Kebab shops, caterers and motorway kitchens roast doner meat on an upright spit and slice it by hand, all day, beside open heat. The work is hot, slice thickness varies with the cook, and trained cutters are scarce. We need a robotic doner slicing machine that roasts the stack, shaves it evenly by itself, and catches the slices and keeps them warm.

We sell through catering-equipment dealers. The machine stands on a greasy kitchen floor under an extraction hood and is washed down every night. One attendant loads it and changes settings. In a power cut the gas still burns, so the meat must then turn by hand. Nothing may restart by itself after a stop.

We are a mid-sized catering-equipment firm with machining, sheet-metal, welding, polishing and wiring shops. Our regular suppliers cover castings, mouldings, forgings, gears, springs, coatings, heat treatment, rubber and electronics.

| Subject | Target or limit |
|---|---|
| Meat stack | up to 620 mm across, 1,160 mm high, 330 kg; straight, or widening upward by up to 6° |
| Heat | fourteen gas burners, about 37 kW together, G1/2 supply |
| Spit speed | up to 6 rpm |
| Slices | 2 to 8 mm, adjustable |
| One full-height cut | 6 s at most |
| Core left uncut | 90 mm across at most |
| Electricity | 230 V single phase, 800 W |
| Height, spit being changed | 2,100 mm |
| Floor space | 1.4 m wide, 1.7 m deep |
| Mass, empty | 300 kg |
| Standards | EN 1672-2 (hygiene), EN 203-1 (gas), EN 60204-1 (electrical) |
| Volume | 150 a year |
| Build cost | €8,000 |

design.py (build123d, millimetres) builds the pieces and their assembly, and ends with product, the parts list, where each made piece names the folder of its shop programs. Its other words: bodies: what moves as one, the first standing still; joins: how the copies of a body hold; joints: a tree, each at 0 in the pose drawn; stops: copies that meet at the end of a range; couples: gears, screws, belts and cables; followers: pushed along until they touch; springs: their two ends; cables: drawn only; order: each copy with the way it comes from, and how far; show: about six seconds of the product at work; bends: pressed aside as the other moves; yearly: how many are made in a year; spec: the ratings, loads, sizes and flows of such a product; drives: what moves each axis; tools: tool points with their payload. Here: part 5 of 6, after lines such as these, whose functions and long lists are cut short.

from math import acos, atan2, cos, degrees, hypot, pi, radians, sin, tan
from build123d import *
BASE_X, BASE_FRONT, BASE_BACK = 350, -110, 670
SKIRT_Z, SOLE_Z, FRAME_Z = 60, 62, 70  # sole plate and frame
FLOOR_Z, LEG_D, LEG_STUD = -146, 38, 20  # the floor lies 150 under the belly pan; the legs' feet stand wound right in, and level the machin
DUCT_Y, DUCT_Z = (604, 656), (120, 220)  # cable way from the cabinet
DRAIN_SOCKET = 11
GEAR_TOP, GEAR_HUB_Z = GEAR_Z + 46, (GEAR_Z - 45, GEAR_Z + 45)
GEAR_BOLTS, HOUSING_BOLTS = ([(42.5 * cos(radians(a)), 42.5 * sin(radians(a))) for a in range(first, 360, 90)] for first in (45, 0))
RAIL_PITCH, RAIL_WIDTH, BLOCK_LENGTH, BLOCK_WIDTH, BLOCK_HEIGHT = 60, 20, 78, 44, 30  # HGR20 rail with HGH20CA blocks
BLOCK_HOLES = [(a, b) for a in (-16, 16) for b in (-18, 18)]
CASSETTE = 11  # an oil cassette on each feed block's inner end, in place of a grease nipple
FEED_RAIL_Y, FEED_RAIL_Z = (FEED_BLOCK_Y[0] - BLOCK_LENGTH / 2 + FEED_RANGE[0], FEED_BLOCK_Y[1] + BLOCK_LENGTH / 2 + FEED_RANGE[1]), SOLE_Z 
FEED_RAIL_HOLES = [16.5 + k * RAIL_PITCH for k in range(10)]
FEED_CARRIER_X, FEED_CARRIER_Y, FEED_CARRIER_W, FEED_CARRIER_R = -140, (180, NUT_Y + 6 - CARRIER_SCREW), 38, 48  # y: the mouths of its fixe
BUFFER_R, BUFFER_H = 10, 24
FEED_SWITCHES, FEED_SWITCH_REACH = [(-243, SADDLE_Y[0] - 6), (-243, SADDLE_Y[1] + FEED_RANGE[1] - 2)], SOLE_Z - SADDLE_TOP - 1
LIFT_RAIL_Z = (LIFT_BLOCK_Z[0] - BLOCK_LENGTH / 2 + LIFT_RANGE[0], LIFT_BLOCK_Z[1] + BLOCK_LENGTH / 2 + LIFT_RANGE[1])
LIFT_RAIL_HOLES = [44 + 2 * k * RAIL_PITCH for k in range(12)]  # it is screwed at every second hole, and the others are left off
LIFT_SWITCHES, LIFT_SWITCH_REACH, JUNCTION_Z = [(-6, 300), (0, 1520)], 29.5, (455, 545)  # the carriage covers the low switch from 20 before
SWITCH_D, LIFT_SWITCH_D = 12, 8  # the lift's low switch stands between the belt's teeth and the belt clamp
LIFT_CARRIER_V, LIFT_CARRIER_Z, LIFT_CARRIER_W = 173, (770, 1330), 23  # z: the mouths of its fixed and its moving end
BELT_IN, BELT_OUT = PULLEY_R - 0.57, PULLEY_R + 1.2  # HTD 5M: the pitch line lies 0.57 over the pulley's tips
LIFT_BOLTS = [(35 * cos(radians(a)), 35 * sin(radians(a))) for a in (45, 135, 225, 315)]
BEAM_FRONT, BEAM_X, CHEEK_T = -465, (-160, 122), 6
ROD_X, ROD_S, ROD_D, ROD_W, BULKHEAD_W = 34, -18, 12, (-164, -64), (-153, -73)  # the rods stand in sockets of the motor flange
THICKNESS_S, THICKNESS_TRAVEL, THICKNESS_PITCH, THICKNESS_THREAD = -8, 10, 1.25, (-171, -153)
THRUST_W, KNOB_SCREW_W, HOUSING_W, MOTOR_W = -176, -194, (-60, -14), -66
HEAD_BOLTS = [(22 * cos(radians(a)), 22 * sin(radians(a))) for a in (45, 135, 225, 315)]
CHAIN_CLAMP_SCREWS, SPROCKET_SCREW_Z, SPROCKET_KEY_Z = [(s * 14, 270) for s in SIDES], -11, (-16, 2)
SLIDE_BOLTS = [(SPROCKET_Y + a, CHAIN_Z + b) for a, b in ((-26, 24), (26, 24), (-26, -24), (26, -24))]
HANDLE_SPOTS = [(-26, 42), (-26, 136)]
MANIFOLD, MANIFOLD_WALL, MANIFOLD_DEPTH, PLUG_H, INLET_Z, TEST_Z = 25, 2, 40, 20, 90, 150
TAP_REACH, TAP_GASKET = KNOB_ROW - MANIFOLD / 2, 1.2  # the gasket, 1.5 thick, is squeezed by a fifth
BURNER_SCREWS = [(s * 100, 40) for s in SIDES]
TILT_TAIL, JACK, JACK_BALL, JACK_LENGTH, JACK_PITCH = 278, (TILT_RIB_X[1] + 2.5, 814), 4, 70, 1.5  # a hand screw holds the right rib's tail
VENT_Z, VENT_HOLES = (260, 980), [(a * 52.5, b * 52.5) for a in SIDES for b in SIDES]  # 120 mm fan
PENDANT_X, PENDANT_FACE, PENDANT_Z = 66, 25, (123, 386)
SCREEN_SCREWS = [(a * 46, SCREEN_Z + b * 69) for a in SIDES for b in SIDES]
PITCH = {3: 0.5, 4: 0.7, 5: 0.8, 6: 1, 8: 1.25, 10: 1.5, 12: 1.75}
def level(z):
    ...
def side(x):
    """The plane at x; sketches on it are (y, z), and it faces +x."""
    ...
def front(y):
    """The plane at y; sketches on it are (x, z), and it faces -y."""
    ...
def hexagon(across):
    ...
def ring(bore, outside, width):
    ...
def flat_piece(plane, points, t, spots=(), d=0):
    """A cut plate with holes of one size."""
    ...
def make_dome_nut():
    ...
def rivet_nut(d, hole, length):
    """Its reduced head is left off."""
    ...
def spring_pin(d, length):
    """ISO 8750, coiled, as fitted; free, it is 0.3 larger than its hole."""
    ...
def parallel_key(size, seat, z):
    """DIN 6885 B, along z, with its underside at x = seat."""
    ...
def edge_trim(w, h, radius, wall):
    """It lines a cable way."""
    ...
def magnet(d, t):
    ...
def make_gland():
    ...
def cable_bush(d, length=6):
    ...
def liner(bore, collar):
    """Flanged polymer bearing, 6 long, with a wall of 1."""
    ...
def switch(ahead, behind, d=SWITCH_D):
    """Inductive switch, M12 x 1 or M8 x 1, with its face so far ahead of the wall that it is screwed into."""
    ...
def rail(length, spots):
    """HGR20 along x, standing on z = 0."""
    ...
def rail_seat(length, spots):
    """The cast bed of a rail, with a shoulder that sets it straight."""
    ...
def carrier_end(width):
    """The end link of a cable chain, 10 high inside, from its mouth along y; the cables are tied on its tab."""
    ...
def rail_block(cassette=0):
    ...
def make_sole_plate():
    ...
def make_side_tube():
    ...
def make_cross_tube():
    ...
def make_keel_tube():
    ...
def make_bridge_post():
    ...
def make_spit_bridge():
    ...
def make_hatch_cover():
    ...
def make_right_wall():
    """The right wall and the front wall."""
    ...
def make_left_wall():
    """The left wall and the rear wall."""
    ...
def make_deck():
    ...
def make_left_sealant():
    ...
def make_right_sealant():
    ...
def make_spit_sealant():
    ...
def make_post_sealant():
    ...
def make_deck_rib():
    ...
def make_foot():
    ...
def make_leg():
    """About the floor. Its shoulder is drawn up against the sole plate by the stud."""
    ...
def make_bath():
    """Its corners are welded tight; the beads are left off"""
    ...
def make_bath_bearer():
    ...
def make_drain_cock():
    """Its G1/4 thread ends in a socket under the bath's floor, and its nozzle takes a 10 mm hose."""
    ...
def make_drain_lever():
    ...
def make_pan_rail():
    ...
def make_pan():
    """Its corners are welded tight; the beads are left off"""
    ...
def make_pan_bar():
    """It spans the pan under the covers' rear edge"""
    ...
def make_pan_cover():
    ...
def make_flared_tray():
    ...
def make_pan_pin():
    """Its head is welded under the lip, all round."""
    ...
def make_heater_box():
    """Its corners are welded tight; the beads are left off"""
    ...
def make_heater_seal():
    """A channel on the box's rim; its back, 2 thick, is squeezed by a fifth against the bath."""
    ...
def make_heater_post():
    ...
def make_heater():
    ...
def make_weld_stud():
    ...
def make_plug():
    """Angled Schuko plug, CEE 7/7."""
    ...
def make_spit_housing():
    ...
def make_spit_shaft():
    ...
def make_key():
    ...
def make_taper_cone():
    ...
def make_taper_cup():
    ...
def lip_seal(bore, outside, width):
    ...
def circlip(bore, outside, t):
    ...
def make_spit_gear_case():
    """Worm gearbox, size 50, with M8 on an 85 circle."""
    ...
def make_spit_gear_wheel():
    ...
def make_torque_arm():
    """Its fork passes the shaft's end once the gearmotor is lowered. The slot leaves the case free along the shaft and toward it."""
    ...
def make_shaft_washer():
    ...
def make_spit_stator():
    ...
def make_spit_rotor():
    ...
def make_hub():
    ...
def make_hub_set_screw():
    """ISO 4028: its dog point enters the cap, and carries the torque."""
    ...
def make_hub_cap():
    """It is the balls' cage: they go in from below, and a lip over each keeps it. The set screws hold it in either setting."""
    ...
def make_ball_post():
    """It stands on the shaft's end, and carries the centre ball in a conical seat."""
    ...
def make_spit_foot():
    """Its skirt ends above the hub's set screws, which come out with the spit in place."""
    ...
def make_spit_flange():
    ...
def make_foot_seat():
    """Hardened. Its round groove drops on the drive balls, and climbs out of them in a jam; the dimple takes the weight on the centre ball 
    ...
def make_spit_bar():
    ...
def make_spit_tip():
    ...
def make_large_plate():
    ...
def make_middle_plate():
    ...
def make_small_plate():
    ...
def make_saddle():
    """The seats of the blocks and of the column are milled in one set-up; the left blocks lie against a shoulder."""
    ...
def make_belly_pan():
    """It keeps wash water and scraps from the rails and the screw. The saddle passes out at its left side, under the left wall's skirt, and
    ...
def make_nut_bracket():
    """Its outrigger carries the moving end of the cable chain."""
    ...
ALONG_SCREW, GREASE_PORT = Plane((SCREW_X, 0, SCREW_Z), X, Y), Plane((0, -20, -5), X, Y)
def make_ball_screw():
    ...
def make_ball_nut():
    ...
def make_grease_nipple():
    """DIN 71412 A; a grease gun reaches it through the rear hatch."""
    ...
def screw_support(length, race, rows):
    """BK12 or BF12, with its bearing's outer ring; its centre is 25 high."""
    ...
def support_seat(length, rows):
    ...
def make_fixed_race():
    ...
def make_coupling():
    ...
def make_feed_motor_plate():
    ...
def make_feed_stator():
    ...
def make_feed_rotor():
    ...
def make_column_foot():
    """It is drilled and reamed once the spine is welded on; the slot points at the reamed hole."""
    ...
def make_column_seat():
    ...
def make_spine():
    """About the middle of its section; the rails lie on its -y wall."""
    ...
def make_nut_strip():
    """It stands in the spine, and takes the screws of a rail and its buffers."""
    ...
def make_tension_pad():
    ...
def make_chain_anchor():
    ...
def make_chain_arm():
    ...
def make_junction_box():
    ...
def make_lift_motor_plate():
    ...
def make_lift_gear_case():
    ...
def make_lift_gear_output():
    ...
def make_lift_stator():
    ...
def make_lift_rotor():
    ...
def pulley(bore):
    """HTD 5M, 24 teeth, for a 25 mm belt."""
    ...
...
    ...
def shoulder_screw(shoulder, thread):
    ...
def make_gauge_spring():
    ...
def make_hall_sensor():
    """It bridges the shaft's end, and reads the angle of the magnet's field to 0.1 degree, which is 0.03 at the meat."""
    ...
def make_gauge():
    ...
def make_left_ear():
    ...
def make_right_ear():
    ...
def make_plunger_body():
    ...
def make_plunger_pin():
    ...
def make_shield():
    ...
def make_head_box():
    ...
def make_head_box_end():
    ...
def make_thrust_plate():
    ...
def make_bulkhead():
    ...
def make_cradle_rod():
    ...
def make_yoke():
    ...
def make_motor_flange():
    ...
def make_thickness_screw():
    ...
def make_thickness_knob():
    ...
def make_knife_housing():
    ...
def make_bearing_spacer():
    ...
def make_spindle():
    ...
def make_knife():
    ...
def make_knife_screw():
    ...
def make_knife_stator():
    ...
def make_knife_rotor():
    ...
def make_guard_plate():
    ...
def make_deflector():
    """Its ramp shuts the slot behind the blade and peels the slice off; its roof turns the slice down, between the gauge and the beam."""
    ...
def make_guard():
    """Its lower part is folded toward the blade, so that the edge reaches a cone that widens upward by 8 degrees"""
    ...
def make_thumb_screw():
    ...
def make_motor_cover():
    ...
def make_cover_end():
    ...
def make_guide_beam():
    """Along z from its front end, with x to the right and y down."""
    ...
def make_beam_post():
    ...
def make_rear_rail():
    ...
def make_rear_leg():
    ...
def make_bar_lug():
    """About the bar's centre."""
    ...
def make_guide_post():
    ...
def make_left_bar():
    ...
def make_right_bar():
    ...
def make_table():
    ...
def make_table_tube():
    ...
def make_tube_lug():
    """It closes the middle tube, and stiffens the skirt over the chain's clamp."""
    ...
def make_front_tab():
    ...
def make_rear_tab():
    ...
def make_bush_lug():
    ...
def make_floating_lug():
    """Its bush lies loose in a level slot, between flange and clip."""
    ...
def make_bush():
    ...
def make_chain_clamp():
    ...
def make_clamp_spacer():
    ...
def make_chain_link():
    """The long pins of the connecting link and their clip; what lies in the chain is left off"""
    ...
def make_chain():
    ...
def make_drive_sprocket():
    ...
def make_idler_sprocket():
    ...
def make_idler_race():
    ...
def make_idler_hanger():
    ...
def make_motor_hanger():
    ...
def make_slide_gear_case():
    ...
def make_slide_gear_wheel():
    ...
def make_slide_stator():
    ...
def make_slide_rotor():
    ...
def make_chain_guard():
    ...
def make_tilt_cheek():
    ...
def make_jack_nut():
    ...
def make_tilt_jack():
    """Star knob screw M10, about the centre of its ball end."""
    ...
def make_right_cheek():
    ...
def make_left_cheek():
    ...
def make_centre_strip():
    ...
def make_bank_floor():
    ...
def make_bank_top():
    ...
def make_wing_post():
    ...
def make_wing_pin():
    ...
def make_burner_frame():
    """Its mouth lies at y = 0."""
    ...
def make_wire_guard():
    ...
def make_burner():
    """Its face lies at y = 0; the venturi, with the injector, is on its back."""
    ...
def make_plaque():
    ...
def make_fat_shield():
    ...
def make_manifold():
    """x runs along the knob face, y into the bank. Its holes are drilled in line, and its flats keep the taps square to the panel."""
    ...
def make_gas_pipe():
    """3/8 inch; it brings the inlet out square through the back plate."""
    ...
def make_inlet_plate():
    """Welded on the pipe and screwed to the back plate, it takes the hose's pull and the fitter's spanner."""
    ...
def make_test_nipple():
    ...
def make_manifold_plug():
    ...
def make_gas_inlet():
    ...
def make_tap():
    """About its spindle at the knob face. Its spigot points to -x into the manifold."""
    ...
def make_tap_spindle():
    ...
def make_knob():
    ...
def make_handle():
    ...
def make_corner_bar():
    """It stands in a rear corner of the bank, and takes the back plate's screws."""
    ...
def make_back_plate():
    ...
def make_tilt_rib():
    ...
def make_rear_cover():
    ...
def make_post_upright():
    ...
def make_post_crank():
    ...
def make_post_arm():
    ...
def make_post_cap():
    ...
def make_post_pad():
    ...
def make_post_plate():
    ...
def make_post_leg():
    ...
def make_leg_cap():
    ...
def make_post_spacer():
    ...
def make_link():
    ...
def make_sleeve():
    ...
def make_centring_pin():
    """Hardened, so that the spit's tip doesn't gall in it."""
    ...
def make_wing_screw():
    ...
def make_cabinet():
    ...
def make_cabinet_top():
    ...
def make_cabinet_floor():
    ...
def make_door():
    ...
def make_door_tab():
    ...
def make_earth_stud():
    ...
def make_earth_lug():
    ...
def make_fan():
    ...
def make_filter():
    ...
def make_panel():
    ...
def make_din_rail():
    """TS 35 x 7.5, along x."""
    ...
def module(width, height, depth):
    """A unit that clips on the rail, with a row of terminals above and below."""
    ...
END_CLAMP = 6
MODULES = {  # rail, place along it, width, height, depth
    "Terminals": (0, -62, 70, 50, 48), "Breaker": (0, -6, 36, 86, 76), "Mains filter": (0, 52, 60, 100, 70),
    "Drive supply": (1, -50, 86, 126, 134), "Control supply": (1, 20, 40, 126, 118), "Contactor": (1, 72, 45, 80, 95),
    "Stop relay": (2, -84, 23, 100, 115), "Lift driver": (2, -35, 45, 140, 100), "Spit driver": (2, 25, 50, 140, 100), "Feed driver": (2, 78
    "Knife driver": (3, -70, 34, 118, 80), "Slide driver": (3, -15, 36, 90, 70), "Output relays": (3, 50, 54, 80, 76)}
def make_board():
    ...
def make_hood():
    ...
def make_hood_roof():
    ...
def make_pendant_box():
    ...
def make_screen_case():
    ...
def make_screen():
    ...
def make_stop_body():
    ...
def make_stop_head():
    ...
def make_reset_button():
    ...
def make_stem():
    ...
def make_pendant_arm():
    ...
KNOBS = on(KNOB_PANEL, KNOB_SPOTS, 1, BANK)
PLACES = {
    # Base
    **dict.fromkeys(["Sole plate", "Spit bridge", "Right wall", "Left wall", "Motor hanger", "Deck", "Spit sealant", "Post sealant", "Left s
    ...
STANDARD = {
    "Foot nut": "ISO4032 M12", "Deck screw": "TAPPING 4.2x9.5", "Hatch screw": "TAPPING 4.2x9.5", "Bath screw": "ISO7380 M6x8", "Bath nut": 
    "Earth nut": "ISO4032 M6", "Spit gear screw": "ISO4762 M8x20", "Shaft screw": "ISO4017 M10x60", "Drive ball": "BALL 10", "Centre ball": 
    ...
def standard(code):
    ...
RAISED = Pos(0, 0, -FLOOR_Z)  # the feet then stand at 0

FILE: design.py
def copies(name, piece=None):
    piece = piece or standard(STANDARD[name])
    return [Part(piece.wrapped.Moved((RAISED * place).wrapped)) for place in PLACES[name]]


if __name__ == "__main__":
    assembly = Compound(children=[
        *copies("Sole plate", make_sole_plate()),  # Sole plate
        *copies("Spit bridge", make_spit_bridge()),  # Spit bridge
        *copies("Right wall", make_right_wall()),  # Right wall
        *copies("Left wall", make_left_wall()),  # Left wall
        *copies("Motor hanger", make_motor_hanger()),  # Motor hanger
        *copies("Deck", make_deck()),  # Deck
        *copies("Spit sealant", make_spit_sealant()),  # Spit sealant
        *copies("Post sealant", make_post_sealant()),  # Post sealant
        *copies("Left sealant", make_left_sealant()),  # Left sealant
        *copies("Right sealant", make_right_sealant()),  # Right sealant
        *copies("Bath", make_bath()),  # Bath
        *copies("Heater box", make_heater_box()),  # Heater box
        *copies("Pan", make_pan()),  # Pan
        *copies("Flared tray", make_flared_tray()),  # Flared tray
        *copies("Side tube", make_side_tube()),  # Side tube
        *copies("Cross tube", make_cross_tube()),  # Cross tube
        *copies("Keel tube", make_keel_tube()),  # Keel tube
        *copies("Bridge post", make_bridge_post()),  # Bridge post
        *copies("Bath bearer", make_bath_bearer()),  # Bath bearer
        *copies("Hatch cover", make_hatch_cover()),  # Hatch cover
        *copies("Hatch screw"),  # Hatch screw
        *copies("Guide beam", make_guide_beam()),  # Guide beam
        *copies("Beam post", make_beam_post()),  # Beam post
        *copies("Rear rail", make_rear_rail()),  # Rear rail
        *copies("Rear leg", make_rear_leg()),  # Rear leg
        *copies("Bar lug", make_bar_lug()),  # Bar lug
        *copies("Guide post", make_guide_post()),  # Guide post
        *copies("Foot", make_foot()),  # Foot
        *copies("Leg", make_leg()),  # Leg
        *copies("Foot nut"),  # Foot nut
        *copies("Deck rib", make_deck_rib()),  # Deck rib
        *copies("Deck screw"),  # Deck screw
        *copies("Bath screw"),  # Bath screw
        *copies("Bath nut"),  # Bath nut
        *copies("Pan rail", make_pan_rail()),  # Pan rail
        *copies("Heater", make_heater()),  # Heater
        *copies("Weld stud", make_weld_stud()),  # Weld stud
        *copies("Heater seal", make_heater_seal()),  # Heater seal
        *copies("Heater post", make_heater_post()),  # Heater post
        *copies("Heater screw"),  # Heater screw
        *copies("Heater gland", make_gland()),  # Heater gland
        *copies("Gland nut", flat_piece(Plane.XY, hexagon(19), 4, [(0, 0)], 16)),  # Gland nut
        *copies("Drain cock", make_drain_cock()),  # Drain cock
        *copies("Drain lever", make_drain_lever()),  # Drain lever
        *copies("Drain gasket", ring(13.2, 22, 2)),  # Drain gasket
        *copies("Drain socket", ring(13.16, 22, DRAIN_SOCKET)),  # Drain socket
        *copies("Pan cover", make_pan_cover()),  # Pan cover
        *copies("Pan bar", make_pan_bar()),  # Pan bar
        *copies("Pan pin", make_pan_pin()),  # Pan pin
        *copies("Cord gland", make_gland()),  # Cord gland
        *copies("Cable bush", cable_bush(16)),  # Cable bush
        *copies("Small cable bush", cable_bush(10)),  # Small cable bush
        *copies("Plug", make_plug()),  # Plug
        *copies("Spit housing", make_spit_housing()),  # Spit housing
        *copies("Spit shaft", make_spit_shaft()),  # Spit shaft
        *copies("Key", make_key()),  # Key
        *copies("Spit gear case", make_spit_gear_case()),  # Spit gear case
        *copies("Spit gear wheel", make_spit_gear_wheel()),  # Spit gear wheel
        *copies("Hub", make_hub()),  # Hub
        *copies("Hub cap", make_hub_cap()),  # Hub cap
        *copies("Ball post", make_ball_post()),  # Ball post
        *copies("Spit foot", make_spit_foot()),  # Spit foot
        *copies("Spit flange", make_spit_flange()),  # Spit flange
        *copies("Foot seat", make_foot_seat()),  # Foot seat
        *copies("Spit bar", make_spit_bar()),  # Spit bar
        *copies("Taper cup", make_taper_cup()),  # Taper cup
        *copies("Taper cone", make_taper_cone()),  # Taper cone
        *copies("Spit shim", ring(45, 54.9, 0.5)),  # Spit shim
        *copies("Spit circlip", circlip(48, 58, 2)),  # Spit circlip
        *copies("Spit seal", lip_seal(30, 55, 7)),  # Spit seal
        *copies("Spit stator", make_spit_stator()),  # Spit stator
        *copies("Spit rotor", make_spit_rotor()),  # Spit rotor
        *copies("Spit gear screw"),  # Spit gear screw
        *copies("Torque arm", make_torque_arm()),  # Torque arm
        *copies("Shaft washer", make_shaft_washer()),  # Shaft washer
        *copies("Shaft screw"),  # Shaft screw
        *copies("Hub pin", spring_pin(8, 50)),  # Hub pin
        *copies("Hub set screw", make_hub_set_screw()),  # Hub set screw
        *copies("Seat pin", spring_pin(8, 16)),  # Seat pin
        *copies("Drive ball"),  # Drive ball
        *copies("Centre ball"),  # Centre ball
        *copies("Spit tip", make_spit_tip()),  # Spit tip
        *copies("Large plate", make_large_plate()),  # Large plate
        *copies("Middle plate", make_middle_plate()),  # Middle plate
        *copies("Small plate", make_small_plate()),  # Small plate
        *copies("Feed rail", rail(FEED_RAIL_Y[1] - FEED_RAIL_Y[0], FEED_RAIL_HOLES)),  # Feed rail
        *copies("Feed rail screw"),  # Feed rail screw
        *copies("Feed rail seat", rail_seat(FEED_RAIL_Y[1] - FEED_RAIL_Y[0], FEED_RAIL_HOLES)),  # Feed rail seat
        *copies("Feed block", rail_block(CASSETTE)),  # Feed block
        *copies("Saddle", make_saddle()),  # Saddle
        *copies("Saddle washer", ring(5.3, 9, 1)),  # Saddle washer
        *copies("Saddle screw"),  # Saddle screw
        *copies("Belly pan", make_belly_pan()),  # Belly pan
        *copies("Nut bracket", make_nut_bracket()),  # Nut bracket
        *copies("Nut bracket screw"),  # Nut bracket screw
        *copies("Ball screw", make_ball_screw()),  # Ball screw
        *copies("Ball nut", make_ball_nut()),  # Ball nut
        *copies("Ball nut screw"),  # Ball nut screw
        *copies("Grease nipple", make_grease_nipple()),  # Grease nipple
        *copies("Floating support", screw_support(20, 8, (0,))),  # Floating support
        *copies("Floating race", ring(10, 20, 8)),  # Floating race
        *copies("Fixed support", screw_support(25, 20, (-6.5, 6.5))),  # Fixed support
        *copies("Fixed race", make_fixed_race()),  # Fixed race
        *copies("Floating seat", support_seat(20, (0,))),  # Floating seat
        *copies("Fixed seat", support_seat(25, (-6.5, 6.5))),  # Fixed seat
        *copies("Support screw"),  # Support screw
        *copies("Feed cable chain", carrier_end(FEED_CARRIER_W)),  # Feed cable chain
        *copies("Feed chain screw"),  # Feed chain screw
        *copies("Feed motor plate", make_feed_motor_plate()),  # Feed motor plate
        *copies("Coupling", make_coupling()),  # Coupling
        *copies("Coupling set screw"),  # Coupling set screw
        *copies("Feed stator", make_feed_stator()),  # Feed stator
        *copies("Feed rotor", make_feed_rotor()),  # Feed rotor
        *copies("Feed motor screw"),  # Feed motor screw
        *copies("Feed buffer", ring(12, 2 * BUFFER_R, BUFFER_H)),  # Feed buffer
        *copies("Feed buffer sleeve", ring(5.3, 12, BUFFER_H)),  # Feed buffer sleeve
        *copies("Feed buffer screw"),  # Feed buffer screw
        *copies("Feed switch", switch(FEED_SWITCH_REACH, 20)),  # Feed switch
        *copies("Column foot", make_column_foot()),  # Column foot
        *copies("Column seat", make_column_seat()),  # Column seat
        *copies("Lift motor plate", make_lift_motor_plate()),  # Lift motor plate
        *copies("Lift belt", make_lift_belt()),  # Lift belt
        *copies("Column left", make_column_left()),  # Column left
        *copies("Column right", make_column_right()),  # Column right
        *copies("Column back", make_column_back()),  # Column back
        *copies("Column hood", make_column_hood()),  # Column hood
        *copies("Receiver", make_receiver()),  # Receiver
        *copies("Junction box", make_junction_box()),  # Junction box
        *copies("Column cap", make_column_cap()),  # Column cap
        *copies("Junction screw"),  # Junction screw
        *copies("Column screw"),  # Column screw
        *copies("Column pin"),  # Column pin
        *copies("Spine", make_spine()),  # Spine
        *copies("Lift rail", rail(LIFT_RAIL_Z[1] - LIFT_RAIL_Z[0], LIFT_RAIL_HOLES)),  # Lift rail
        *copies("Lift rail screw"),  # Lift rail screw
        *copies("Lift rail seat", rail_seat(LIFT_RAIL_Z[1] - LIFT_RAIL_Z[0], LIFT_RAIL_HOLES)),  # Lift rail seat
        *copies("Nut strip", make_nut_strip()),  # Nut strip
        *copies("Tension pad", make_tension_pad()),  # Tension pad
        *copies("Chain anchor", make_chain_anchor()),  # Chain anchor
        *copies("Chain arm", make_chain_arm()),  # Chain arm
        *copies("Lift cable chain", carrier_end(LIFT_CARRIER_W)),  # Lift cable chain
        *copies("Lift chain screw"),  # Lift chain screw
        *copies("Lift buffer", ring(12, 2 * BUFFER_R, BUFFER_H)),  # Lift buffer
        *copies("Lift buffer sleeve", ring(5.3, 12, BUFFER_H)),  # Lift buffer sleeve
        *copies("Lift buffer screw"),  # Lift buffer screw
        *copies("Lift switch", switch(LIFT_SWITCH_REACH, 20, LIFT_SWITCH_D)),  # Lift switch
        *copies("Lift gear case", make_lift_gear_case()),  # Lift gear case
        *copies("Lift gear output", make_lift_gear_output()),  # Lift gear output
        *copies("Lift stator", make_lift_stator()),  # Lift stator
        *copies("Lift rotor", make_lift_rotor()),  # Lift rotor
        *copies("Lift gear screw"),  # Lift gear screw
        *copies("Lift pulley", make_lift_pulley()),  # Lift pulley
        *copies("Lift key", parallel_key(5, 4, (-10, 10))),  # Lift key
        *copies("Pulley set screw"),  # Pulley set screw
        *copies("Tension hub", make_tension_hub()),  # Tension hub
        *copies("Tension pulley", pulley(22)),  # Tension pulley
        *copies("Tension screw"),  # Tension screw
        *copies("Corner angle", make_corner_angle()),  # Corner angle
        *copies("Slot lip", make_slot_lip()),  # Slot lip
        *copies("Centre bar", make_centre_bar()),  # Centre bar
        *copies("Bar plug", make_bar_plug()),  # Bar plug
        *copies("Long cable bush", cable_bush(10, 22)),  # Long cable bush
        *copies("Slot seal", make_slot_seal()),  # Slot seal
        *copies("Column side screw"),  # Column side screw
        *copies("Centre bar screw"),  # Centre bar screw
        *copies("Cap tapping screw"),  # Cap tapping screw
        *copies("Lip screw"),  # Lip screw
        *copies("Motor plate screw"),  # Motor plate screw
        *copies("Lift block", rail_block()),  # Lift block
        *copies("Carriage plate", make_carriage_plate()),  # Carriage plate
        *copies("Bracket wrap", make_bracket_wrap()),  # Bracket wrap
        *copies("Carriage washer", ring(5.3, 9, 1)),  # Carriage washer
        *copies("Carriage screw"),  # Carriage screw
        *copies("Belt clamp", make_belt_clamp()),  # Belt clamp
        *copies("Belt clamp screw"),  # Belt clamp screw
        *copies("Finger", make_finger()),  # Finger
        *copies("Cable finger", make_cable_finger()),  # Cable finger
        *copies("Brace", make_brace()),  # Brace
        *copies("Corner box", make_corner_box()),  # Corner box
        *copies("Arm tube", make_arm_tube()),  # Arm tube
        *copies("Jog", make_jog()),  # Jog
        *copies("Head beam", make_head_beam()),  # Head beam
        *copies("Corner cap", make_corner_cap()),  # Corner cap
        *copies("Arm end", make_arm_end()),  # Arm end
        *copies("Head cheek", make_head_cheek()),  # Head cheek
        *copies("Reader plate", make_reader_plate()),  # Reader plate
        *copies("Reader cover", make_reader_cover()),  # Reader cover
        *copies("Hall sensor", make_hall_sensor()),  # Hall sensor
        *copies("Gauge", make_gauge()),  # Gauge
        *copies("Left ear", make_left_ear()),  # Left ear
        *copies("Right ear", make_right_ear()),  # Right ear
        *copies("Gauge stop"),  # Gauge stop
        *copies("Head lug", make_head_lug()),  # Head lug
        *copies("Head pin"),  # Head pin
        *copies("Angle washer", ring(6.4, 12, 1.6)),  # Angle washer
        *copies("Angle screw"),  # Angle screw
        *copies("Shield", make_shield()),  # Shield
        *copies("Shield peg", shoulder_screw(2, 4)),  # Shield peg
        *copies("Gauge liner", liner(8, 15)),  # Gauge liner
        *copies("Gauge shaft", make_gauge_shaft()),  # Gauge shaft
        *copies("Gauge crank", make_gauge_crank()),  # Gauge crank
        *copies("Crank pin"),  # Crank pin
        *copies("Reader lever", make_reader_lever()),  # Reader lever
        *copies("Lever pin", spring_pin(2.5, 18)),  # Lever pin
        *copies("Magnet", magnet(6, 2.5)),  # Magnet
        *copies("Stop pin"),  # Stop pin
        *copies("Spring post", shoulder_screw(8, 5)),  # Spring post
        *copies("Gauge spring", make_gauge_spring()),  # Gauge spring
        *copies("Hall screw"),  # Hall screw
        *copies("Reader screw"),  # Reader screw
        *copies("Plunger body", make_plunger_body()),  # Plunger body
        *copies("Plunger pin", make_plunger_pin()),  # Plunger pin
        *copies("Head box", make_head_box()),  # Head box
        *copies("Head box end", make_head_box_end()),  # Head box end
        *copies("Thrust plate", make_thrust_plate()),  # Thrust plate
        *copies("Yoke", make_yoke()),  # Yoke
        *copies("Motor flange", make_motor_flange()),  # Motor flange
        *copies("Guard plate", make_guard_plate()),  # Guard plate
        *copies("Deflector", make_deflector()),  # Deflector
        *copies("Guard", make_guard()),  # Guard
        *copies("Motor cover", make_motor_cover()),  # Motor cover
        *copies("Cover end", make_cover_end()),  # Cover end
        *copies("Bulkhead", make_bulkhead()),  # Bulkhead
        *copies("Rod liner", liner(ROD_D, 18)),  # Rod liner
        *copies("Cradle rod", make_cradle_rod()),  # Cradle rod
        *copies("Flange screw"),  # Flange screw
        *copies("Thickness screw", make_thickness_screw()),  # Thickness screw
        *copies("Thickness knob", make_thickness_knob()),  # Thickness knob
        *copies("Wave washer", ring(8.4, 14, 0.8)),  # Wave washer
        *copies("Thickness clip", circlip(6, 12, 0.7)),  # Thickness clip
        *copies("Knob set screw"),  # Knob set screw
        *copies("Knife housing", make_knife_housing()),  # Knife housing
        *copies("Knife stator", make_knife_stator()),  # Knife stator
        *copies("Knife rotor", make_knife_rotor()),  # Knife rotor
        *copies("Spindle", make_spindle()),  # Spindle
        *copies("Knife", make_knife()),  # Knife
        *copies("Knife screw", make_knife_screw()),  # Knife screw
        *copies("Spindle outer ring", ring(20.5, 32, 9)),  # Spindle outer ring
        *copies("Spindle inner ring", ring(15, 20.4, 9)),  # Spindle inner ring
        *copies("Bearing spacer", make_bearing_spacer()),  # Bearing spacer
        *copies("Spindle seal", lip_seal(18, 32, 5)),  # Spindle seal
        *copies("Spindle circlip", circlip(14.3, 20, 1)),  # Spindle circlip
        *copies("Spindle set screw"),  # Spindle set screw
        *copies("Drive pin"),  # Drive pin
        *copies("Keying pin"),  # Keying pin
        *copies("Housing screw"),  # Housing screw
        *copies("Guard nut"),  # Guard nut
        *copies("Thumb screw", make_thumb_screw()),  # Thumb screw
        *copies("Cover screw"),  # Cover screw
        *copies("Left bar", make_left_bar()),  # Left bar
        *copies("Right bar", make_right_bar()),  # Right bar
        *copies("Bar screw"),  # Bar screw
        *copies("Guide post screw"),  # Guide post screw
        *copies("Table", make_table()),  # Table
        *copies("Tube lug", make_tube_lug()),  # Tube lug
        *copies("Front tab", make_front_tab()),  # Front tab
        *copies("Rear tab", make_rear_tab()),  # Rear tab
        *copies("Skirt screw"),  # Skirt screw
        *copies("Ear screw"),  # Ear screw
        *copies("Jack nut", make_jack_nut()),  # Jack nut
        *copies("Tilt jack", make_tilt_jack()),  # Tilt jack
        *copies("Slide gear case", make_slide_gear_case()),  # Slide gear case
        *copies("Chain guard", make_chain_guard()),  # Chain guard
        *copies("Table tube", make_table_tube()),  # Table tube
        *copies("Table nut", rivet_nut(6, 9, 14)),  # Table nut
        *copies("Table screw"),  # Table screw
        *copies("Floating lug", make_floating_lug()),  # Floating lug
        *copies("Bush lug", make_bush_lug()),  # Bush lug
        *copies("Bush", make_bush()),  # Bush
        *copies("Bush clip", circlip(26.6, 35, 1.5)),  # Bush clip
        *copies("Tilt cheek", make_tilt_cheek()),  # Tilt cheek
        *copies("Chain clamp", make_chain_clamp()),  # Chain clamp
        *copies("Clamp spacer", make_clamp_spacer()),  # Clamp spacer
        *copies("Chain link", make_chain_link()),  # Chain link
        *copies("Chain clamp nut"),  # Chain clamp nut
        *copies("Chain clamp screw"),  # Chain clamp screw
        *copies("Chain", make_chain()),  # Chain
        *copies("Drive sprocket", make_drive_sprocket()),  # Drive sprocket
        *copies("Sprocket key", parallel_key(4, 3.5, SPROCKET_KEY_Z)),  # Sprocket key
        *copies("Sprocket set screw"),  # Sprocket set screw
        *copies("Idler sprocket", make_idler_sprocket()),  # Idler sprocket
        *copies("Idler race", make_idler_race()),  # Idler race
        *copies("Idler screw"),  # Idler screw
        *copies("Idler nut"),  # Idler nut
        *copies("Idler hanger", make_idler_hanger()),  # Idler hanger
        *copies("Hanger nut", rivet_nut(5, 7, 12)),  # Hanger nut
        *copies("Hanger screw"),  # Hanger screw
        *copies("Slide gear wheel", make_slide_gear_wheel()),  # Slide gear wheel
        *copies("Slide stator", make_slide_stator()),  # Slide stator
        *copies("Slide rotor", make_slide_rotor()),  # Slide rotor
        *copies("Slide gear screw"),  # Slide gear screw
        *copies("Chain guard screw"),  # Chain guard screw
        *copies("Slide switch", switch(7, 20)),  # Slide switch
        *copies("Bank floor", make_bank_floor()),  # Bank floor
        *copies("Bank top", make_bank_top()),  # Bank top
        *copies("Right cheek", make_right_cheek()),  # Right cheek
        *copies("Left cheek", make_left_cheek()),  # Left cheek
        *copies("Centre strip", make_centre_strip()),  # Centre strip
        *copies("Back plate", make_back_plate()),  # Back plate
        *copies("Burner frame", make_burner_frame()),  # Burner frame
        *copies("Wire guard", make_wire_guard()),  # Wire guard
        *copies("Burner", make_burner()),  # Burner
        *copies("Plaque", make_plaque()),  # Plaque
        *copies("Burner screw"),  # Burner screw
        *copies("Fat shield", make_fat_shield()),  # Fat shield
        *copies("Fat shield screw"),  # Fat shield screw
        *copies("Manifold", make_manifold()),  # Manifold
        *copies("Manifold plug", make_manifold_plug()),  # Manifold plug
        *copies("Manifold screw"),  # Manifold screw
        *copies("Gas pipe", make_gas_pipe()),  # Gas pipe
        *copies("Gas inlet", make_gas_inlet()),  # Gas inlet
        *copies("Inlet plate", make_inlet_plate()),  # Inlet plate
        *copies("Inlet screw"),  # Inlet screw
        *copies("Test nipple", make_test_nipple()),  # Test nipple
        *copies("Tap", make_tap()),  # Tap
        *copies("Tap gasket", ring(8, 14, 1.5)),  # Tap gasket
        *copies("Tap screw"),  # Tap screw
        *copies("Tap spindle", make_tap_spindle()),  # Tap spindle
        *copies("Knob", make_knob()),  # Knob
        *copies("Handle", make_handle()),  # Handle
        *copies("Handle screw"),  # Handle screw
        *copies("Wing post", make_wing_post()),  # Wing post
        *copies("Wing pin", make_wing_pin()),  # Wing pin
        *copies("Corner bar", make_corner_bar()),  # Corner bar
        *copies("Back plate screw"),  # Back plate screw
        *copies("Tilt rib", make_tilt_rib()),  # Tilt rib
        *copies("Tilt washer", ring(8.4, 16, 1.6)),  # Tilt washer
        *copies("Tilt screw"),  # Tilt screw
        *copies("Rear cover", make_rear_cover()),  # Rear cover
        *copies("Rear cover screw"),  # Rear cover screw
        *copies("Post leg", make_post_leg()),  # Post leg
        *copies("Leg cap", make_leg_cap()),  # Leg cap
        *copies("Post spacer", make_post_spacer()),  # Post spacer
        *copies("Post upright", make_post_upright()),  # Post upright
        *copies("Post crank", make_post_crank()),  # Post crank
        *copies("Post arm", make_post_arm()),  # Post arm
        *copies("Post cap", make_post_cap()),  # Post cap
        *copies("Post pad", make_post_pad()),  # Post pad
        *copies("Link", make_link()),  # Link
        *copies("Sleeve", make_sleeve()),  # Sleeve
        *copies("Centring pin", make_centring_pin()),  # Centring pin
        *copies("Post plate", make_post_plate()),  # Post plate
        *copies("Post screw"),  # Post screw
        *copies("Post nut"),  # Post nut
        *copies("Post stud"),  # Post stud
        *copies("Link washer", ring(8.4, 16, 1.6)),  # Link washer
        *copies("Dome nut", make_dome_nut()),  # Dome nut
        *copies("Wing screw", make_wing_screw()),  # Wing screw
        *copies("Cabinet", make_cabinet()),  # Cabinet

        *copies("Cabinet top", make_cabinet_top()),  # Cabinet top
        *copies("Cabinet floor", make_cabinet_floor()),  # Cabinet floor
        *copies("Door", make_door()),  # Door
        *copies("Panel", make_panel()),  # Panel
        *copies("Cabinet screw"),  # Cabinet screw
        *copies("Duct trim", edge_trim(DUCT_Y[1] - DUCT_Y[0], DUCT_Z[1] - DUCT_Z[0], 10, 1.5)),  # Duct trim
        *copies("Earth stud", make_earth_stud()),  # Earth stud
        *copies("Earth lock washer", ring(6.4, 11, 0.7)),  # Earth lock washer
        *copies("Earth lug", make_earth_lug()),  # Earth lug
        *copies("Earth nut"),  # Earth nut
        *copies("Panel standoff", ring(5, 7.1, 10)),  # Panel standoff
        *copies("Panel screw"),  # Panel screw
        *copies("DIN rail", make_din_rail()),  # DIN rail
        *copies("DIN rail screw"),  # DIN rail screw
        *copies("Terminals", module(*MODULES["Terminals"][2:])),  # Terminals
        *copies("Breaker", module(*MODULES["Breaker"][2:])),  # Breaker
        *copies("Mains filter", module(*MODULES["Mains filter"][2:])),  # Mains filter
        *copies("Drive supply", module(*MODULES["Drive supply"][2:])),  # Drive supply
        *copies("Control supply", module(*MODULES["Control supply"][2:])),  # Control supply
        *copies("Contactor", module(*MODULES["Contactor"][2:])),  # Contactor
        *copies("Stop relay", module(*MODULES["Stop relay"][2:])),  # Stop relay
        *copies("Lift driver", module(*MODULES["Lift driver"][2:])),  # Lift driver
        *copies("Spit driver", module(*MODULES["Spit driver"][2:])),  # Spit driver
        *copies("Feed driver", module(*MODULES["Feed driver"][2:])),  # Feed driver
        *copies("Knife driver", module(*MODULES["Knife driver"][2:])),  # Knife driver
        *copies("Slide driver", module(*MODULES["Slide driver"][2:])),  # Slide driver
        *copies("Output relays", module(*MODULES["Output relays"][2:])),  # Output relays
        *copies("End clamp", module(END_CLAMP, 50, 36)),  # End clamp
        *copies("Board", make_board()),  # Board
        *copies("Board standoff", ring(3, 4.2, 8)),  # Board standoff
        *copies("Board screw"),  # Board screw
        *copies("Fan", make_fan()),  # Fan
        *copies("Filter", make_filter()),  # Filter
        *copies("Vent screw"),  # Vent screw
        *copies("Door tab", make_door_tab()),  # Door tab
        *copies("Door tab screw"),  # Door tab screw
        *copies("Door screw"),  # Door screw
        *copies("Hood", make_hood()),  # Hood
        *copies("Hood roof", make_hood_roof()),  # Hood roof
        *copies("Pendant box", make_pendant_box()),  # Pendant box
        *copies("Screen case", make_screen_case()),  # Screen case
        *copies("Screen", make_screen()),  # Screen
        *copies("Screen screw"),  # Screen screw
        *copies("Stop body", make_stop_body()),  # Stop body
        *copies("Stop head", make_stop_head()),  # Stop head
        *copies("Stop ring", ring(22, 30, 6)),  # Stop ring
        *copies("Reset button", make_reset_button()),  # Reset button
        *copies("Reset nut", flat_piece(Plane.XY, hexagon(22), 3, [(0, 0)], 19)),  # Reset nut
        *copies("Pendant screw"),  # Pendant screw
        *copies("Stem", make_stem()),  # Stem
        *copies("Pendant arm", make_pendant_arm()),  # Pendant arm
    ])


# ======== Product


def every(*names):
    """The copies of these pieces; a name with a number is that copy alone."""
    return [copy for name in names for copy in ([f"{name}-{k + 1}" for k in range(len(PLACES[name]))] if name in PLACES else [name])]


def folder(name):
    return name.lower().replace(" ", "_")


def tapped(d, plane, spots, depth, male=False, pitch=None):
    return [{"male": male, "d": d, "pitch": pitch or PITCH[d], "from": plane.from_local_coords(s), "to": plane.from_local_coords((*s, depth))} for s in spots]


def stud(d, start, end, pitch=None):
    return tapped(d, level(start), [(0, 0)], end - start, True, pitch)


def bought(name, grams, finish="steel", material="steel", threads=(), **more):
    return {"bought": name, "grams": grams, "finish": finish, "material": material, **({"threads": threads} if threads else {}), **more}


STAINLESS, BLACK, GREY = "stainless steel 304", "black plastic", "light grey plastic"
SPIT_DRIVE = "closed-loop stepper NEMA 34, 48 V 6 A 4.5 N m, with worm gearbox 60:1"
FEED_DRIVE = "closed-loop stepper NEMA 23, 48 V 4 A 1.2 N m"
LIFT_DRIVE = "servo motor 48 V 200 W with encoder and brake, on a planetary gearbox 7:1"
KNIFE_DRIVE = "brushless gear motor 48 V 150 W with Hall sensors, 0.8 N m at 1800 rpm"
SLIDE_DRIVE = "motor 24 V 30 W with pulse encoder and worm gearbox 180:1"
BALL_SCREW, TAP = "ball screw 16 x 5 with flanged nut", "push-and-turn gas tap with flame-failure valve, and a clamp for a 25 mm square manifold"
BURNER = "infrared gas burner 2.66 kW with ceramic plaque, injector and thermocouple"
SCREEN, STOP = "touch screen 4.3 inch 24 V 5 W RS-485", "emergency stop button 22 mm, 2 NC"
BLOCK = bought("linear guide block HGH20CA", 300, threads=tapped(5, level(BLOCK_HEIGHT), [(b, a) for a, b in BLOCK_HOLES], -6))
BUFFER, BUFFER_SLEEVE = bought("rubber stop bush 20 x 24 on a steel sleeve", 6, "black rubber", "rubber NR"), bought("rubber stop bush 20 x 24 on a steel sleeve", 17)
SAFETY_WASHER, WASHER = bought("serrated safety washer 5.3 x 9 x 1", 0.3, material=STAINLESS), {"bought": "ISO7089 M8", "finish": "stainless steel"}
FOR_STAINLESS_SHEET = {"material": "hardened stainless steel A286"}  # a clinch nut is harder than its sheet
SEALANT_BEAD, DRAIN_COCK = bought("food-grade silicone sealant", 1, "grey rubber", "silicone"), "drain cock G1/4 with a 10 mm hose nozzle"

BOUGHT = {
    "Foot": bought("adjustable leg 38 x 208, M12", 62, BLACK, "PA6"),
    "Leg": bought("adjustable leg 38 x 208, M12", 495, "stainless steel", STAINLESS, stud(12, SOLE_Z - FLOOR_Z, SOLE_Z - FLOOR_Z + LEG_STUD)),
    "Heater": bought("self-adhesive heating mat 230 V 400 W with thermostat and thermal fuse", 170, "red rubber", "silicone"),
    "Spit sealant": SEALANT_BEAD, "Post sealant": SEALANT_BEAD, **dict.fromkeys(["Left sealant", "Right sealant"], {**SEALANT_BEAD, "grams": 17}),
    "Drain cock": bought(DRAIN_COCK, 60, "stainless steel", STAINLESS, stud(13.16, 0, 9, 1.337)),
    "Drain lever": bought(DRAIN_COCK, 30, "stainless steel", STAINLESS),
    "Drain gasket": bought("flat gasket 13.2 x 22 x 2", 1, "grey rubber", "silicone"),
    "Drain socket": bought("weld socket G1/4", 21, "stainless steel", STAINLESS, tapped(13.16, Plane.XY, [(0, 0)], DRAIN_SOCKET, pitch=1.337)),
    "Pan pin": bought("headed pin 5 x 8", 2, "stainless steel", STAINLESS),
    "Heater seal": bought("edge seal for 1 mm sheet, silicone", 22, "grey rubber", "silicone"),
    "Heater gland": {"bought": "GLAND M16"},
    "Gland nut": bought("lock nut M16 x 1.5", 4, "nickel", "brass", tapped(16, Plane.XY, [(0, 0)], 4, pitch=1.5)),
    "Weld stud": bought("weld stud M6 x 10", 2, material=STAINLESS, threads=stud(6, 1, 10)),
    "Cord gland": {"bought": "GLAND M16"},
    "Plug": bought("angled Schuko plug 230 V 16 A", 60, GREY, "PVC"),
    "Key": bought("parallel key DIN 6885 A 8 x 7 x 40", 17),
    "Taper cup": bought("tapered roller bearing 32006", 60),
    "Taper cone": bought("tapered roller bearing 32006", 110),
    "Spit shim": bought("shim ring DIN 988 45 x 55 x 0.5", 3),  # chosen in steps of 0.1 to take up the bearings' play
    "Hub pin": bought("coiled spring pin ISO 8750 8 x 50", 15, material=STAINLESS),
    "Seat pin": bought("coiled spring pin ISO 8750 8 x 16", 5, material=STAINLESS),
    "Hub set screw": bought("dog-point set screw ISO 4028 M8 x 16", 5, material=STAINLESS, threads=stud(8, 0, -12)),
    "Spit circlip": bought("retaining clip DIN 472 55", 8, material="spring steel", flexible=True),
    "Spit seal": bought("lip seal 30 x 55 x 7 FKM", 15, "black rubber", "rubber FKM"),
    "Spit gear case": bought(SPIT_DRIVE, 2400, "aluminium", "aluminium", tapped(8, level(GEAR_TOP), GEAR_BOLTS, -16)),
    "Spit gear wheel": bought(SPIT_DRIVE, 1100),
    "Spit stator": bought(SPIT_DRIVE, 2300, "black paint"),
    "Spit rotor": bought(SPIT_DRIVE, 900),
    "Feed rail": bought("linear guide rail HGR20", 1265),
    "Lift rail": bought("linear guide rail HGR20, long", 3110),
    "Feed block": {**BLOCK, "bought": "linear guide block HGH20CA with end seals and an oil cassette", "grams": 320},
    "Lift block": BLOCK, "Feed buffer": BUFFER, "Lift buffer": BUFFER, "Feed buffer sleeve": BUFFER_SLEEVE, "Lift buffer sleeve": BUFFER_SLEEVE,
    **{name: bought(f"flanged polymer bearing {d} x {d + 2} x 6", 1, GREY, "acetal (POM)") for name, d in (("Gauge liner", 8), ("Rod liner", ROD_D))},
    "Saddle washer": SAFETY_WASHER, "Carriage washer": SAFETY_WASHER, "Tilt washer": WASHER, "Link washer": WASHER,
    **{name: bought("steel-filled epoxy casting resin", grams, "dark grey plastic", "resin")
       for name, grams in (("Feed rail seat", 45), ("Lift rail seat", 110), ("Column seat", 75), ("Floating seat", 3), ("Fixed seat", 4))},
    "Feed cable chain": bought("end link of a cable chain 10 x 30, radius 48, 360 long", 10, BLACK, "PA6-GF30"),
    "Lift cable chain": bought("end link of a cable chain 10 x 15, radius 55, 780 long", 7, BLACK, "PA6-GF30"),
    "Grease nipple": bought("grease nipple DIN 71412 M6", 2.5, "zinc steel", threads=stud(6, 0, -5.5)),
    "Ball screw": bought(BALL_SCREW, 760),
    "Ball nut": bought(BALL_SCREW, 200, threads=tapped(6, GREASE_PORT, [(0, 0)], 7)),
    "Floating support": bought("bearing unit BF12", 270, "blackened steel"),
    "Floating race": bought("bearing unit BF12", 15),
    "Fixed support": bought("bearing unit BK12", 380, "blackened steel"),
    "Fixed race": bought("bearing unit BK12", 30),
    "Coupling": bought("jaw coupling 25 x 30, bores 10 and 8", 35, "aluminium", "aluminium", tapped(4, side(12.5), [(0, -8)], -7.5) + tapped(4, side(12.5), [(0, 9)], -8.5)),
    "Feed stator": bought(FEED_DRIVE, 850, "black paint"),
    "Feed rotor": bought(FEED_DRIVE, 280),
    **{name: bought(f"inductive switch M{d} x 1, {round(ahead + 20)} long, range 4 mm, 24 V PNP", grams, "nickel", "brass", stud(d, 0, -20, 1))
       for name, d, ahead, grams in (("Feed switch", SWITCH_D, FEED_SWITCH_REACH, 22), ("Lift switch", LIFT_SWITCH_D, LIFT_SWITCH_REACH, 14), ("Slide switch", SWITCH_D, 7, 22))},
    "Lift gear case": bought(LIFT_DRIVE, 650, "aluminium", "aluminium", tapped(5, Plane.XY, LIFT_BOLTS, 10)),
    "Lift gear output": bought(LIFT_DRIVE, 350),
    "Lift stator": bought(LIFT_DRIVE, 1200, "black paint"),
    "Lift rotor": bought(LIFT_DRIVE, 250),
    "Lift pulley": bought("timing pulley HTD 5M, 24 teeth, bore 14", 65, "aluminium", "aluminium", tapped(5, side(BELT_IN), [(0, 0)], 9.3 - BELT_IN)),
    "Lift key": bought("parallel key DIN 6885 B 5 x 5 x 20", 4),
    "Tension hub": bought("eccentric tension pulley HTD 5M, 24 teeth, with bearings", 70),
    "Tension pulley": bought("eccentric tension pulley HTD 5M, 24 teeth, with bearings", 50, "aluminium", "aluminium"),
    "Lift belt": bought("timing belt HTD 5M x 25, steel cord", 320, "black rubber", "TPU"),
    "Belt clamp": bought("toothed belt clamp HTD 5M x 25", 70, "aluminium", "aluminium"),
    "Slot seal": bought("self-adhesive lip seal 18 x 8, silicone", 55, "black rubber", "silicone"),
    "Duct trim": bought("edge grommet 52 x 100", 5, "black rubber", "rubber EPDM"),
    "Receiver": bought("remote control receiver 24 V", 20, BLACK, "ABS"),
    "Junction box": bought("sensor junction box 24 V, four ports", 70, BLACK, "PBT-GF30"),
    "Magnet": bought("magnet 6 x 2.5, magnetised across its diameter", 0.5, "nickel", "NdFeB"),
    "Hall sensor": bought("Hall angle sensor 5 V, 12 bit, with its output set to 60 degrees", 9, BLACK, "PA6"),
    "Lever pin": bought("coiled spring pin ISO 8750 2.5 x 18", 0.5, material=STAINLESS),
    "Shield peg": bought("shoulder screw 4 x 2, M3", 1.1, material=STAINLESS, threads=stud(3, 0, -4)),
    "Angle washer": {"bought": "ISO7089 M6", "finish": "stainless steel"},
    "Plunger body": bought("index plunger M12 with ball knob", 45, material=STAINLESS, threads=stud(12, 0, -CHEEK_T, 1.5)),
    "Plunger pin": bought("index plunger M12 with ball knob", 45, BLACK, STAINLESS),
    "Thickness clip": {"bought": "DIN6799 6"},
    "Wave washer": bought("wave spring washer 8.4 x 14, 30 N", 0.3, material="stainless spring steel 301", flexible=True),
    "Knife stator": bought(KNIFE_DRIVE, 850, "black paint", threads=tapped(4, level(MOTOR_W), HEAD_BOLTS, -8)),
    "Knife rotor": bought(KNIFE_DRIVE, 300),
    "Spindle outer ring": {"bought": "BEARING 6002"},
    "Spindle inner ring": {"bought": "BEARING 6002"},
    "Spindle seal": bought("lip seal 18 x 32 x 5 FKM", 5, "black rubber", "rubber FKM"),
    "Spindle circlip": bought("retaining clip DIN 471 15", 1, material="spring steel", flexible=True),
    "Thumb screw": bought("knurled thumb screw M4 x 7", 19, "stainless steel", STAINLESS, stud(4, 0, -7)),
    "Chain": bought("roller chain 06B", 320, material=STAINLESS),
    "Chain link": bought("connecting link 06B with long pins and a spring clip", 2, material=STAINLESS),
    "Drive sprocket": bought("sprocket 06B, 12 teeth, bore 12", 89, threads=tapped(5, side(12.5), [(0, SPROCKET_SCREW_Z)], -4.7)),
    "Sprocket key": bought("parallel key DIN 6885 B 4 x 4 x 18", 2),
    "Table nut": bought("rivet nut M6, small head", 4, material=STAINLESS, threads=tapped(6, Plane.XY, [(0, 0)], -14)),
    "Hanger nut": bought("rivet nut M5, small head", 2, material=STAINLESS, threads=tapped(5, Plane.XY, [(0, 0)], -12)),
    "Bush clip": bought("retaining clip DIN 471 28", 3, material="spring steel", flexible=True),
    "Idler sprocket": bought("idler sprocket 06B, 12 teeth, with bearing", 43),
    "Idler race": bought("idler sprocket 06B, 12 teeth, with bearing", 16),
    "Slide gear case": bought(SLIDE_DRIVE, 650, "aluminium", "aluminium", tapped(5, side(BASE_X), SLIDE_BOLTS, -10)),
    "Slide gear wheel": bought(SLIDE_DRIVE, 200),
    "Slide stator": bought(SLIDE_DRIVE, 600, "black paint"),
    "Slide rotor": bought(SLIDE_DRIVE, 300),
    "Burner": bought(BURNER, 600, "stainless steel", STAINLESS, tapped(4, front(0), BURNER_SCREWS, -10)),
    "Plaque": bought(BURNER, 260, "#ffc861 paint", "ceramic"),
    "Tap": bought(TAP, 185, "brass", "brass", tapped(5, side(-TAP_REACH - MANIFOLD - 4.5), [(0, -MANIFOLD_DEPTH)], -6)),
    "Tap spindle": bought(TAP, 36, "brass", "brass"),
    "Knob": bought("gas tap knob 54 mm for an 8 x 6.5 spindle", 30, BLACK, "PA6-GF30"),
    "Handle": bought("bridge handle M6, 94 mm", 55, BLACK, "PA6-GF30", tapped(6, Plane.XY, HANDLE_SPOTS, 10)),
    "Tilt jack": bought("star knob screw 50, M10 x 70, with ball end", 85, BLACK, STAINLESS, stud(10, 4, JACK_LENGTH - JACK_BALL)),
    "Gas inlet": bought("hexagon weld nipple G1/2", 55, "stainless steel", STAINLESS, stud(20.955, 15, 31, 1.814)),
    "Test nipple": bought("weld-in pressure test nipple 9 mm with its sealing screw", 10, "stainless steel", STAINLESS),
    "Tap gasket": bought("flat gasket 8 x 14 x 1.5", 0.3, "black rubber", "rubber FKM"),
    "Dome nut": {"bought": "DIN1587 M8"},
    "Wing screw": bought("wing screw M6 x 12", 36, "stainless steel", STAINLESS, stud(6, 0, -12)),
    "Earth stud": {"bought": "STUD M6x12"},
    "Earth lock washer": bought("serrated lock washer DIN 6798 M6", 0.35, material=STAINLESS),
    "Earth lug": bought("ring terminal M6", 2, "nickel", "copper"),
    "Cable bush": bought("snap-in cable bush 16 mm", 1, BLACK, "PA6"),
    "Small cable bush": bought("snap-in cable bush 10 mm", 1, BLACK, "PA6"),
    "Long cable bush": bought("cable bush 10 x 22", 1, BLACK, "PA6"),
    "Spring post": bought("shoulder screw 4 x 8, M3", 1.8, material=STAINLESS, threads=stud(3, 0, -5)),
    "Panel standoff": {"bought": "STANDOFF M5x10"},
    "Board standoff": {"bought": "STANDOFF M3x8"},
    "DIN rail": bought("DIN rail TS 35 x 7.5", 80, "zinc steel"),
    **{name: bought(rating + ", with a clip for the DIN rail", grams, GREY, "PC") for name, rating, grams in (
        ("Terminals", "terminal blocks 230 V with earth terminals", 120), ("Breaker", "two-pole residual-current breaker 230 V C6, 30 mA", 220),
        ("Contactor", "four-pole contactor 24 V coil, 20 A", 480), ("Stop relay", "two-channel safety relay 24 V with monitored reset", 190), ("Slide driver", "H-bridge driver 24 V 5 A", 120),
        ("Output relays", "relay module 24 V, three relays 230 V 6 A", 150))},
    **{name: bought(rating + ", with a clip for the DIN rail", grams, "aluminium", "aluminium") for name, rating, grams in (
        ("Mains filter", "mains filter 230 V 6 A", 300), ("Drive supply", "power supply 230 V to 48 V 480 W", 1500), ("Control supply", "power supply 230 V to 24 V 120 W", 600),
        ("Lift driver", "servo driver 48 V 20 A with brake output, braking resistor, and RS-485 for its torque limit and torque reading", 550), ("Spit driver", "closed-loop stepper driver 48 V 8 A", 570),
        ("Feed driver", "closed-loop stepper driver 48 V 6 A", 280), ("Knife driver", "brushless driver 48 V 10 A", 280))},
    "End clamp": bought("screw end clamp for the DIN rail", 9, GREY, "PA6"),
    "Fan": bought("fan 120 mm 24 V 3 W with filter and guard", 180, BLACK, "PBT-GF30", tapped(4, Plane.XY, VENT_HOLES, 25)),
    "Filter": bought("outlet filter 120 mm", 60, BLACK, "ABS", tapped(4, Plane.XY, VENT_HOLES, 12)),
    "Screen case": bought(SCREEN, 300, "#3a3a3c plastic", "ABS", tapped(3, front(PENDANT_FACE), SCREEN_SCREWS, 5.5)),
    "Screen": bought(SCREEN, 20, "#8d9296 plastic", "glass"),
    "Stop body": bought(STOP, 45, "#d8cf2a plastic", "PA6", stud(22, 0, -20, 1)),
    "Stop head": bought(STOP, 15, "#e0302a plastic", "PA6"),
    "Reset button": bought("push button 19 mm, 1 NO, 24 V", 20, "stainless steel", STAINLESS, stud(19, 0, -20, 1)),
    "Reset nut": bought("lock nut M19 x 1", 3, "nickel", "brass", tapped(19, Plane.XY, [(0, 0)], 3, pitch=1)),
    "Stop ring": bought("ring nut M22 x 1", 3, BLACK, "PA6", tapped(22, Plane.XY, [(0, 0)], 6, pitch=1)),
    **{name: {"bought": code, "finish": "stainless steel", **(FOR_STAINLESS_SHEET if code.startswith("CLINCH") else {})} for name, code in STANDARD.items()}}

MATERIALS = {**dict.fromkeys(["Knife", "Hub", "Hub cap", "Ball post", "Foot seat", "Centring pin"], "stainless steel 420"), **dict.fromkeys(["Knife housing", "Saddle"], "aluminium 6061-T6"),
             "Thickness screw": "brass C360", "Bush": "acetal (POM)", "Board": "FR4"}
FINISHES = {"Knife housing": "aluminium", "Saddle": "aluminium", "Thickness screw": "brass", "Bush": "white plastic", "Board": "green plastic"}
THREADS = {
    "Thickness screw": stud(8, *THICKNESS_THREAD),
    "Yoke": tapped(8, front(ROD_W[0]), [(0, THICKNESS_S)], 8),
    "Knife screw": stud(8, -2, -11),
    "Spindle": tapped(8, level(-0.3), [(0, 0)], -13)}
MADE = {name: {"folder": folder(name), "material": MATERIALS.get(name, STAINLESS), "finish": FINISHES.get(name, "stainless steel"), **({"threads": THREADS[name]} if name in THREADS else {})}
        for name in PLACES if name not in BOUGHT}

BODIES = {
    "base": every("Sole plate"),
    "drain lever": every("Drain lever"),
    "spit": every("Spit shaft", "Key", "Taper cone", "Spit gear wheel", "Shaft washer", "Shaft screw", "Hub", "Hub pin", "Hub cap", "Hub set screw", "Drive ball", "Centre ball",
                  "Ball post", "Spit foot", "Spit flange", "Foot seat", "Seat pin", "Spit bar", "Spit tip", "Large plate", "Middle plate", "Small plate"),
    "spit rotor": every("Spit rotor"),
    "feed screw": every("Ball screw", "Floating race", "Fixed race", "Coupling", "Coupling set screw", "Feed rotor"),
    "column": every("Saddle", "Feed block", "Saddle washer", "Saddle screw", "Nut bracket", "Nut bracket screw", "Ball nut", "Ball nut screw", "Column foot", "Column seat", "Column screw", "Spine",
                    "Grease nipple", "Column pin", "Feed cable chain-2", "Feed chain screw-3", "Feed chain screw-4", "Chain anchor", "Lift cable chain-1", "Lift chain screw-1", "Lift chain screw-2",
                    "Nut strip", "Tension pad", "Lift motor plate", "Lift rail seat", "Lift rail", "Lift rail screw", "Lift buffer", "Lift buffer sleeve", "Lift buffer screw",
                    "Lift switch", "Lift gear case", "Lift stator", "Lift gear screw", "Lift belt", "Tension hub", "Tension screw", "Column left", "Column right", "Column back",
                    "Corner angle", "Slot lip", "Slot seal", "Centre bar", "Bar plug", "Column hood", "Receiver", "Column cap", "Column side screw", "Centre bar screw",
                    "Cap tapping screw", "Lip screw", "Motor plate screw", "Cable bush-5", "Cable bush-6", "Long cable bush", "Junction box", "Junction screw"),
    "lift pulley": every("Lift gear output", "Lift pulley", "Lift key", "Pulley set screw"),
    "lift rotor": every("Lift rotor"),
    "tension pulley": every("Tension pulley"),
    "arm": every("Carriage plate", "Lift block", "Carriage washer", "Carriage screw", "Chain arm", "Lift cable chain-2", "Lift chain screw-3", "Lift chain screw-4", "Belt clamp",
                 "Belt clamp screw", "Finger", "Cable finger", "Bracket wrap", "Brace", "Corner box", "Corner cap", "Arm tube", "Jog", "Head beam", "Cable bush-4", "Small cable bush", "Arm end",
                 "Head cheek", "Reader plate", "Reader cover", "Reader screw", "Hall sensor", "Hall screw", "Gauge liner", "Stop pin", "Gauge stop", "Spring post", "Gauge spring",
                 "Plunger body", "Shield", "Shield peg", "Head lug", "Head pin", "Angle washer", "Angle screw"),
    "head": every("Head box", "Head box end", "Thrust plate", "Bulkhead", "Rod liner", "Motor cover", "Cover end") + every("Cover screw")[:4],
    "gauge": every("Gauge shaft", "Gauge crank", "Crank pin", "Reader lever", "Lever pin", "Magnet"),
    "gauge blade": every("Gauge", "Left ear", "Right ear"),
    "release pin": every("Plunger pin"),
    "thickness screw": every("Thickness screw", "Wave washer", "Thickness knob", "Thickness clip", "Knob set screw"),
    "cradle": every("Motor flange", "Cradle rod", "Yoke", "Flange screw", "Knife housing", "Knife stator", "Spindle outer ring", "Bearing spacer", "Spindle seal",
                    "Guard plate", "Deflector", "Guard nut", "Housing screw", "Guard", "Thumb screw", "Cover screw-5", "Cover screw-6"),
    "knife": every("Spindle", "Knife rotor", "Spindle inner ring", "Spindle circlip", "Spindle set screw", "Drive pin", "Keying pin", "Knife", "Knife screw"),
    "burner carriage": every("Table", "Table tube", "Table nut", "Table screw", "Floating lug", "Bush lug", "Bush", "Bush clip", "Tilt cheek", "Chain clamp", "Chain clamp nut", "Chain clamp screw",
                             "Chain link", "Clamp spacer", "Tube lug", "Skirt screw", "Front tab", "Rear tab", "Ear screw", "Jack nut"),
    "tilt jack": every("Tilt jack"),
    "sprocket": every("Slide gear wheel", "Drive sprocket", "Sprocket key", "Sprocket set screw"),
    "slide rotor": every("Slide rotor"),
    "chain idler": every("Idler sprocket"),
    "burner bank": every("Bank floor", "Bank top", "Right cheek", "Left cheek", "Centre strip", "Burner frame", "Wire guard", "Burner", "Plaque", "Burner screw", "Fat shield",
                         "Fat shield screw", "Manifold", "Manifold plug", "Manifold screw", "Gas pipe", "Gas inlet", "Inlet plate", "Inlet screw", "Test nipple", "Tap", "Tap gasket",
                         "Tap screw", "Handle", "Handle screw", "Wing post", "Wing pin", "Corner bar",
                         "Back plate", "Back plate screw", "Tilt rib", "Tilt washer", "Tilt screw", "Rear cover", "Rear cover screw"),
    **{f"tap {k}": every(f"Tap spindle-{k}", f"Knob-{k}") for k in range(1, len(KNOBS) + 1)},
    "centring pin": every("Centring pin")}


def joins(kind, *pairs):
    """Each pair joins copy to copy in turn, or all copies to the single one."""
    found = []
    for first, second in pairs:
        a, b = every(first), every(second)
        found += [[a[k % len(a)], b[k % len(b)], kind] for k in range(max(len(a), len(b)))]
    return found


WELD_NUTS = every("Foot nut")
# Thin sheet is spot or stitch welded, and gas and water seams all round; the beads are left off.
JOINS = joins(
    "weld", *[(name, "Sole plate") for name in ("Side tube", "Cross tube", "Keel tube", "Guide post", "Bath bearer", "Rear leg", "Post leg", "Left wall", "Right wall", *WELD_NUTS)],
    ("Bridge post", "Keel tube"), ("Spit bridge", "Bridge post"), ("Right wall", "Side tube-2"), ("Left wall", "Side tube-1"), ("Right wall", "Left wall"), ("Right wall", "Cross tube-1"), ("Left wall", "Cross tube-2"),
    ("Guide beam", "Right wall"), ("Beam post", "Right wall"), ("Beam post", "Guide beam"), ("Rear rail", "Guide beam"), ("Rear rail", "Rear leg"), ("Motor hanger", "Guide beam"),
    ("Bar lug-1", "Guide beam"), ("Bar lug-2", "Rear rail"), ("Bar lug-3", "Guide beam"), ("Deck rib", "Deck"), ("Pan rail", "Bath"), ("Weld stud", "Bath"),
    ("Heater post", "Bath"), ("Drain socket", "Bath"), ("Pan pin", "Pan"), ("Pan bar", "Pan"), ("Spit flange", "Spit foot"), ("Spit bar", "Spit foot"), ("Spit tip", "Spit bar"),
    ("Spine", "Column foot"), ("Lift motor plate", "Spine"), ("Tension pad", "Spine"), ("Chain anchor", "Spine"),
    ("Corner angle-1", "Column left"), ("Corner angle-2", "Column right"), ("Slot lip", "Corner angle"),
    ("Column back", "Column right"), ("Bar plug", "Centre bar"), ("Column hood", "Centre bar"), ("Chain arm", "Carriage plate"), ("Cable finger", "Carriage plate"), ("Cable finger", "Bracket wrap"),
    ("Finger", "Carriage plate"), ("Finger", "Bracket wrap"), ("Brace", "Bracket wrap"), ("Corner box", "Brace"), ("Corner cap", "Corner box"), ("Arm tube", "Corner box"),
    ("Jog", "Arm tube"), ("Head beam", "Jog"), ("Arm end", "Arm tube"), ("Head cheek", "Head beam"), ("Reader plate", "Corner box"), ("Head lug", "Head beam"),
    ("Left ear", "Gauge"), ("Right ear", "Gauge"),
    ("Head box end", "Head box"), ("Thrust plate", "Head box"), ("Bulkhead", "Head box"), ("Cover end", "Motor cover"), ("Deflector", "Guard plate"),
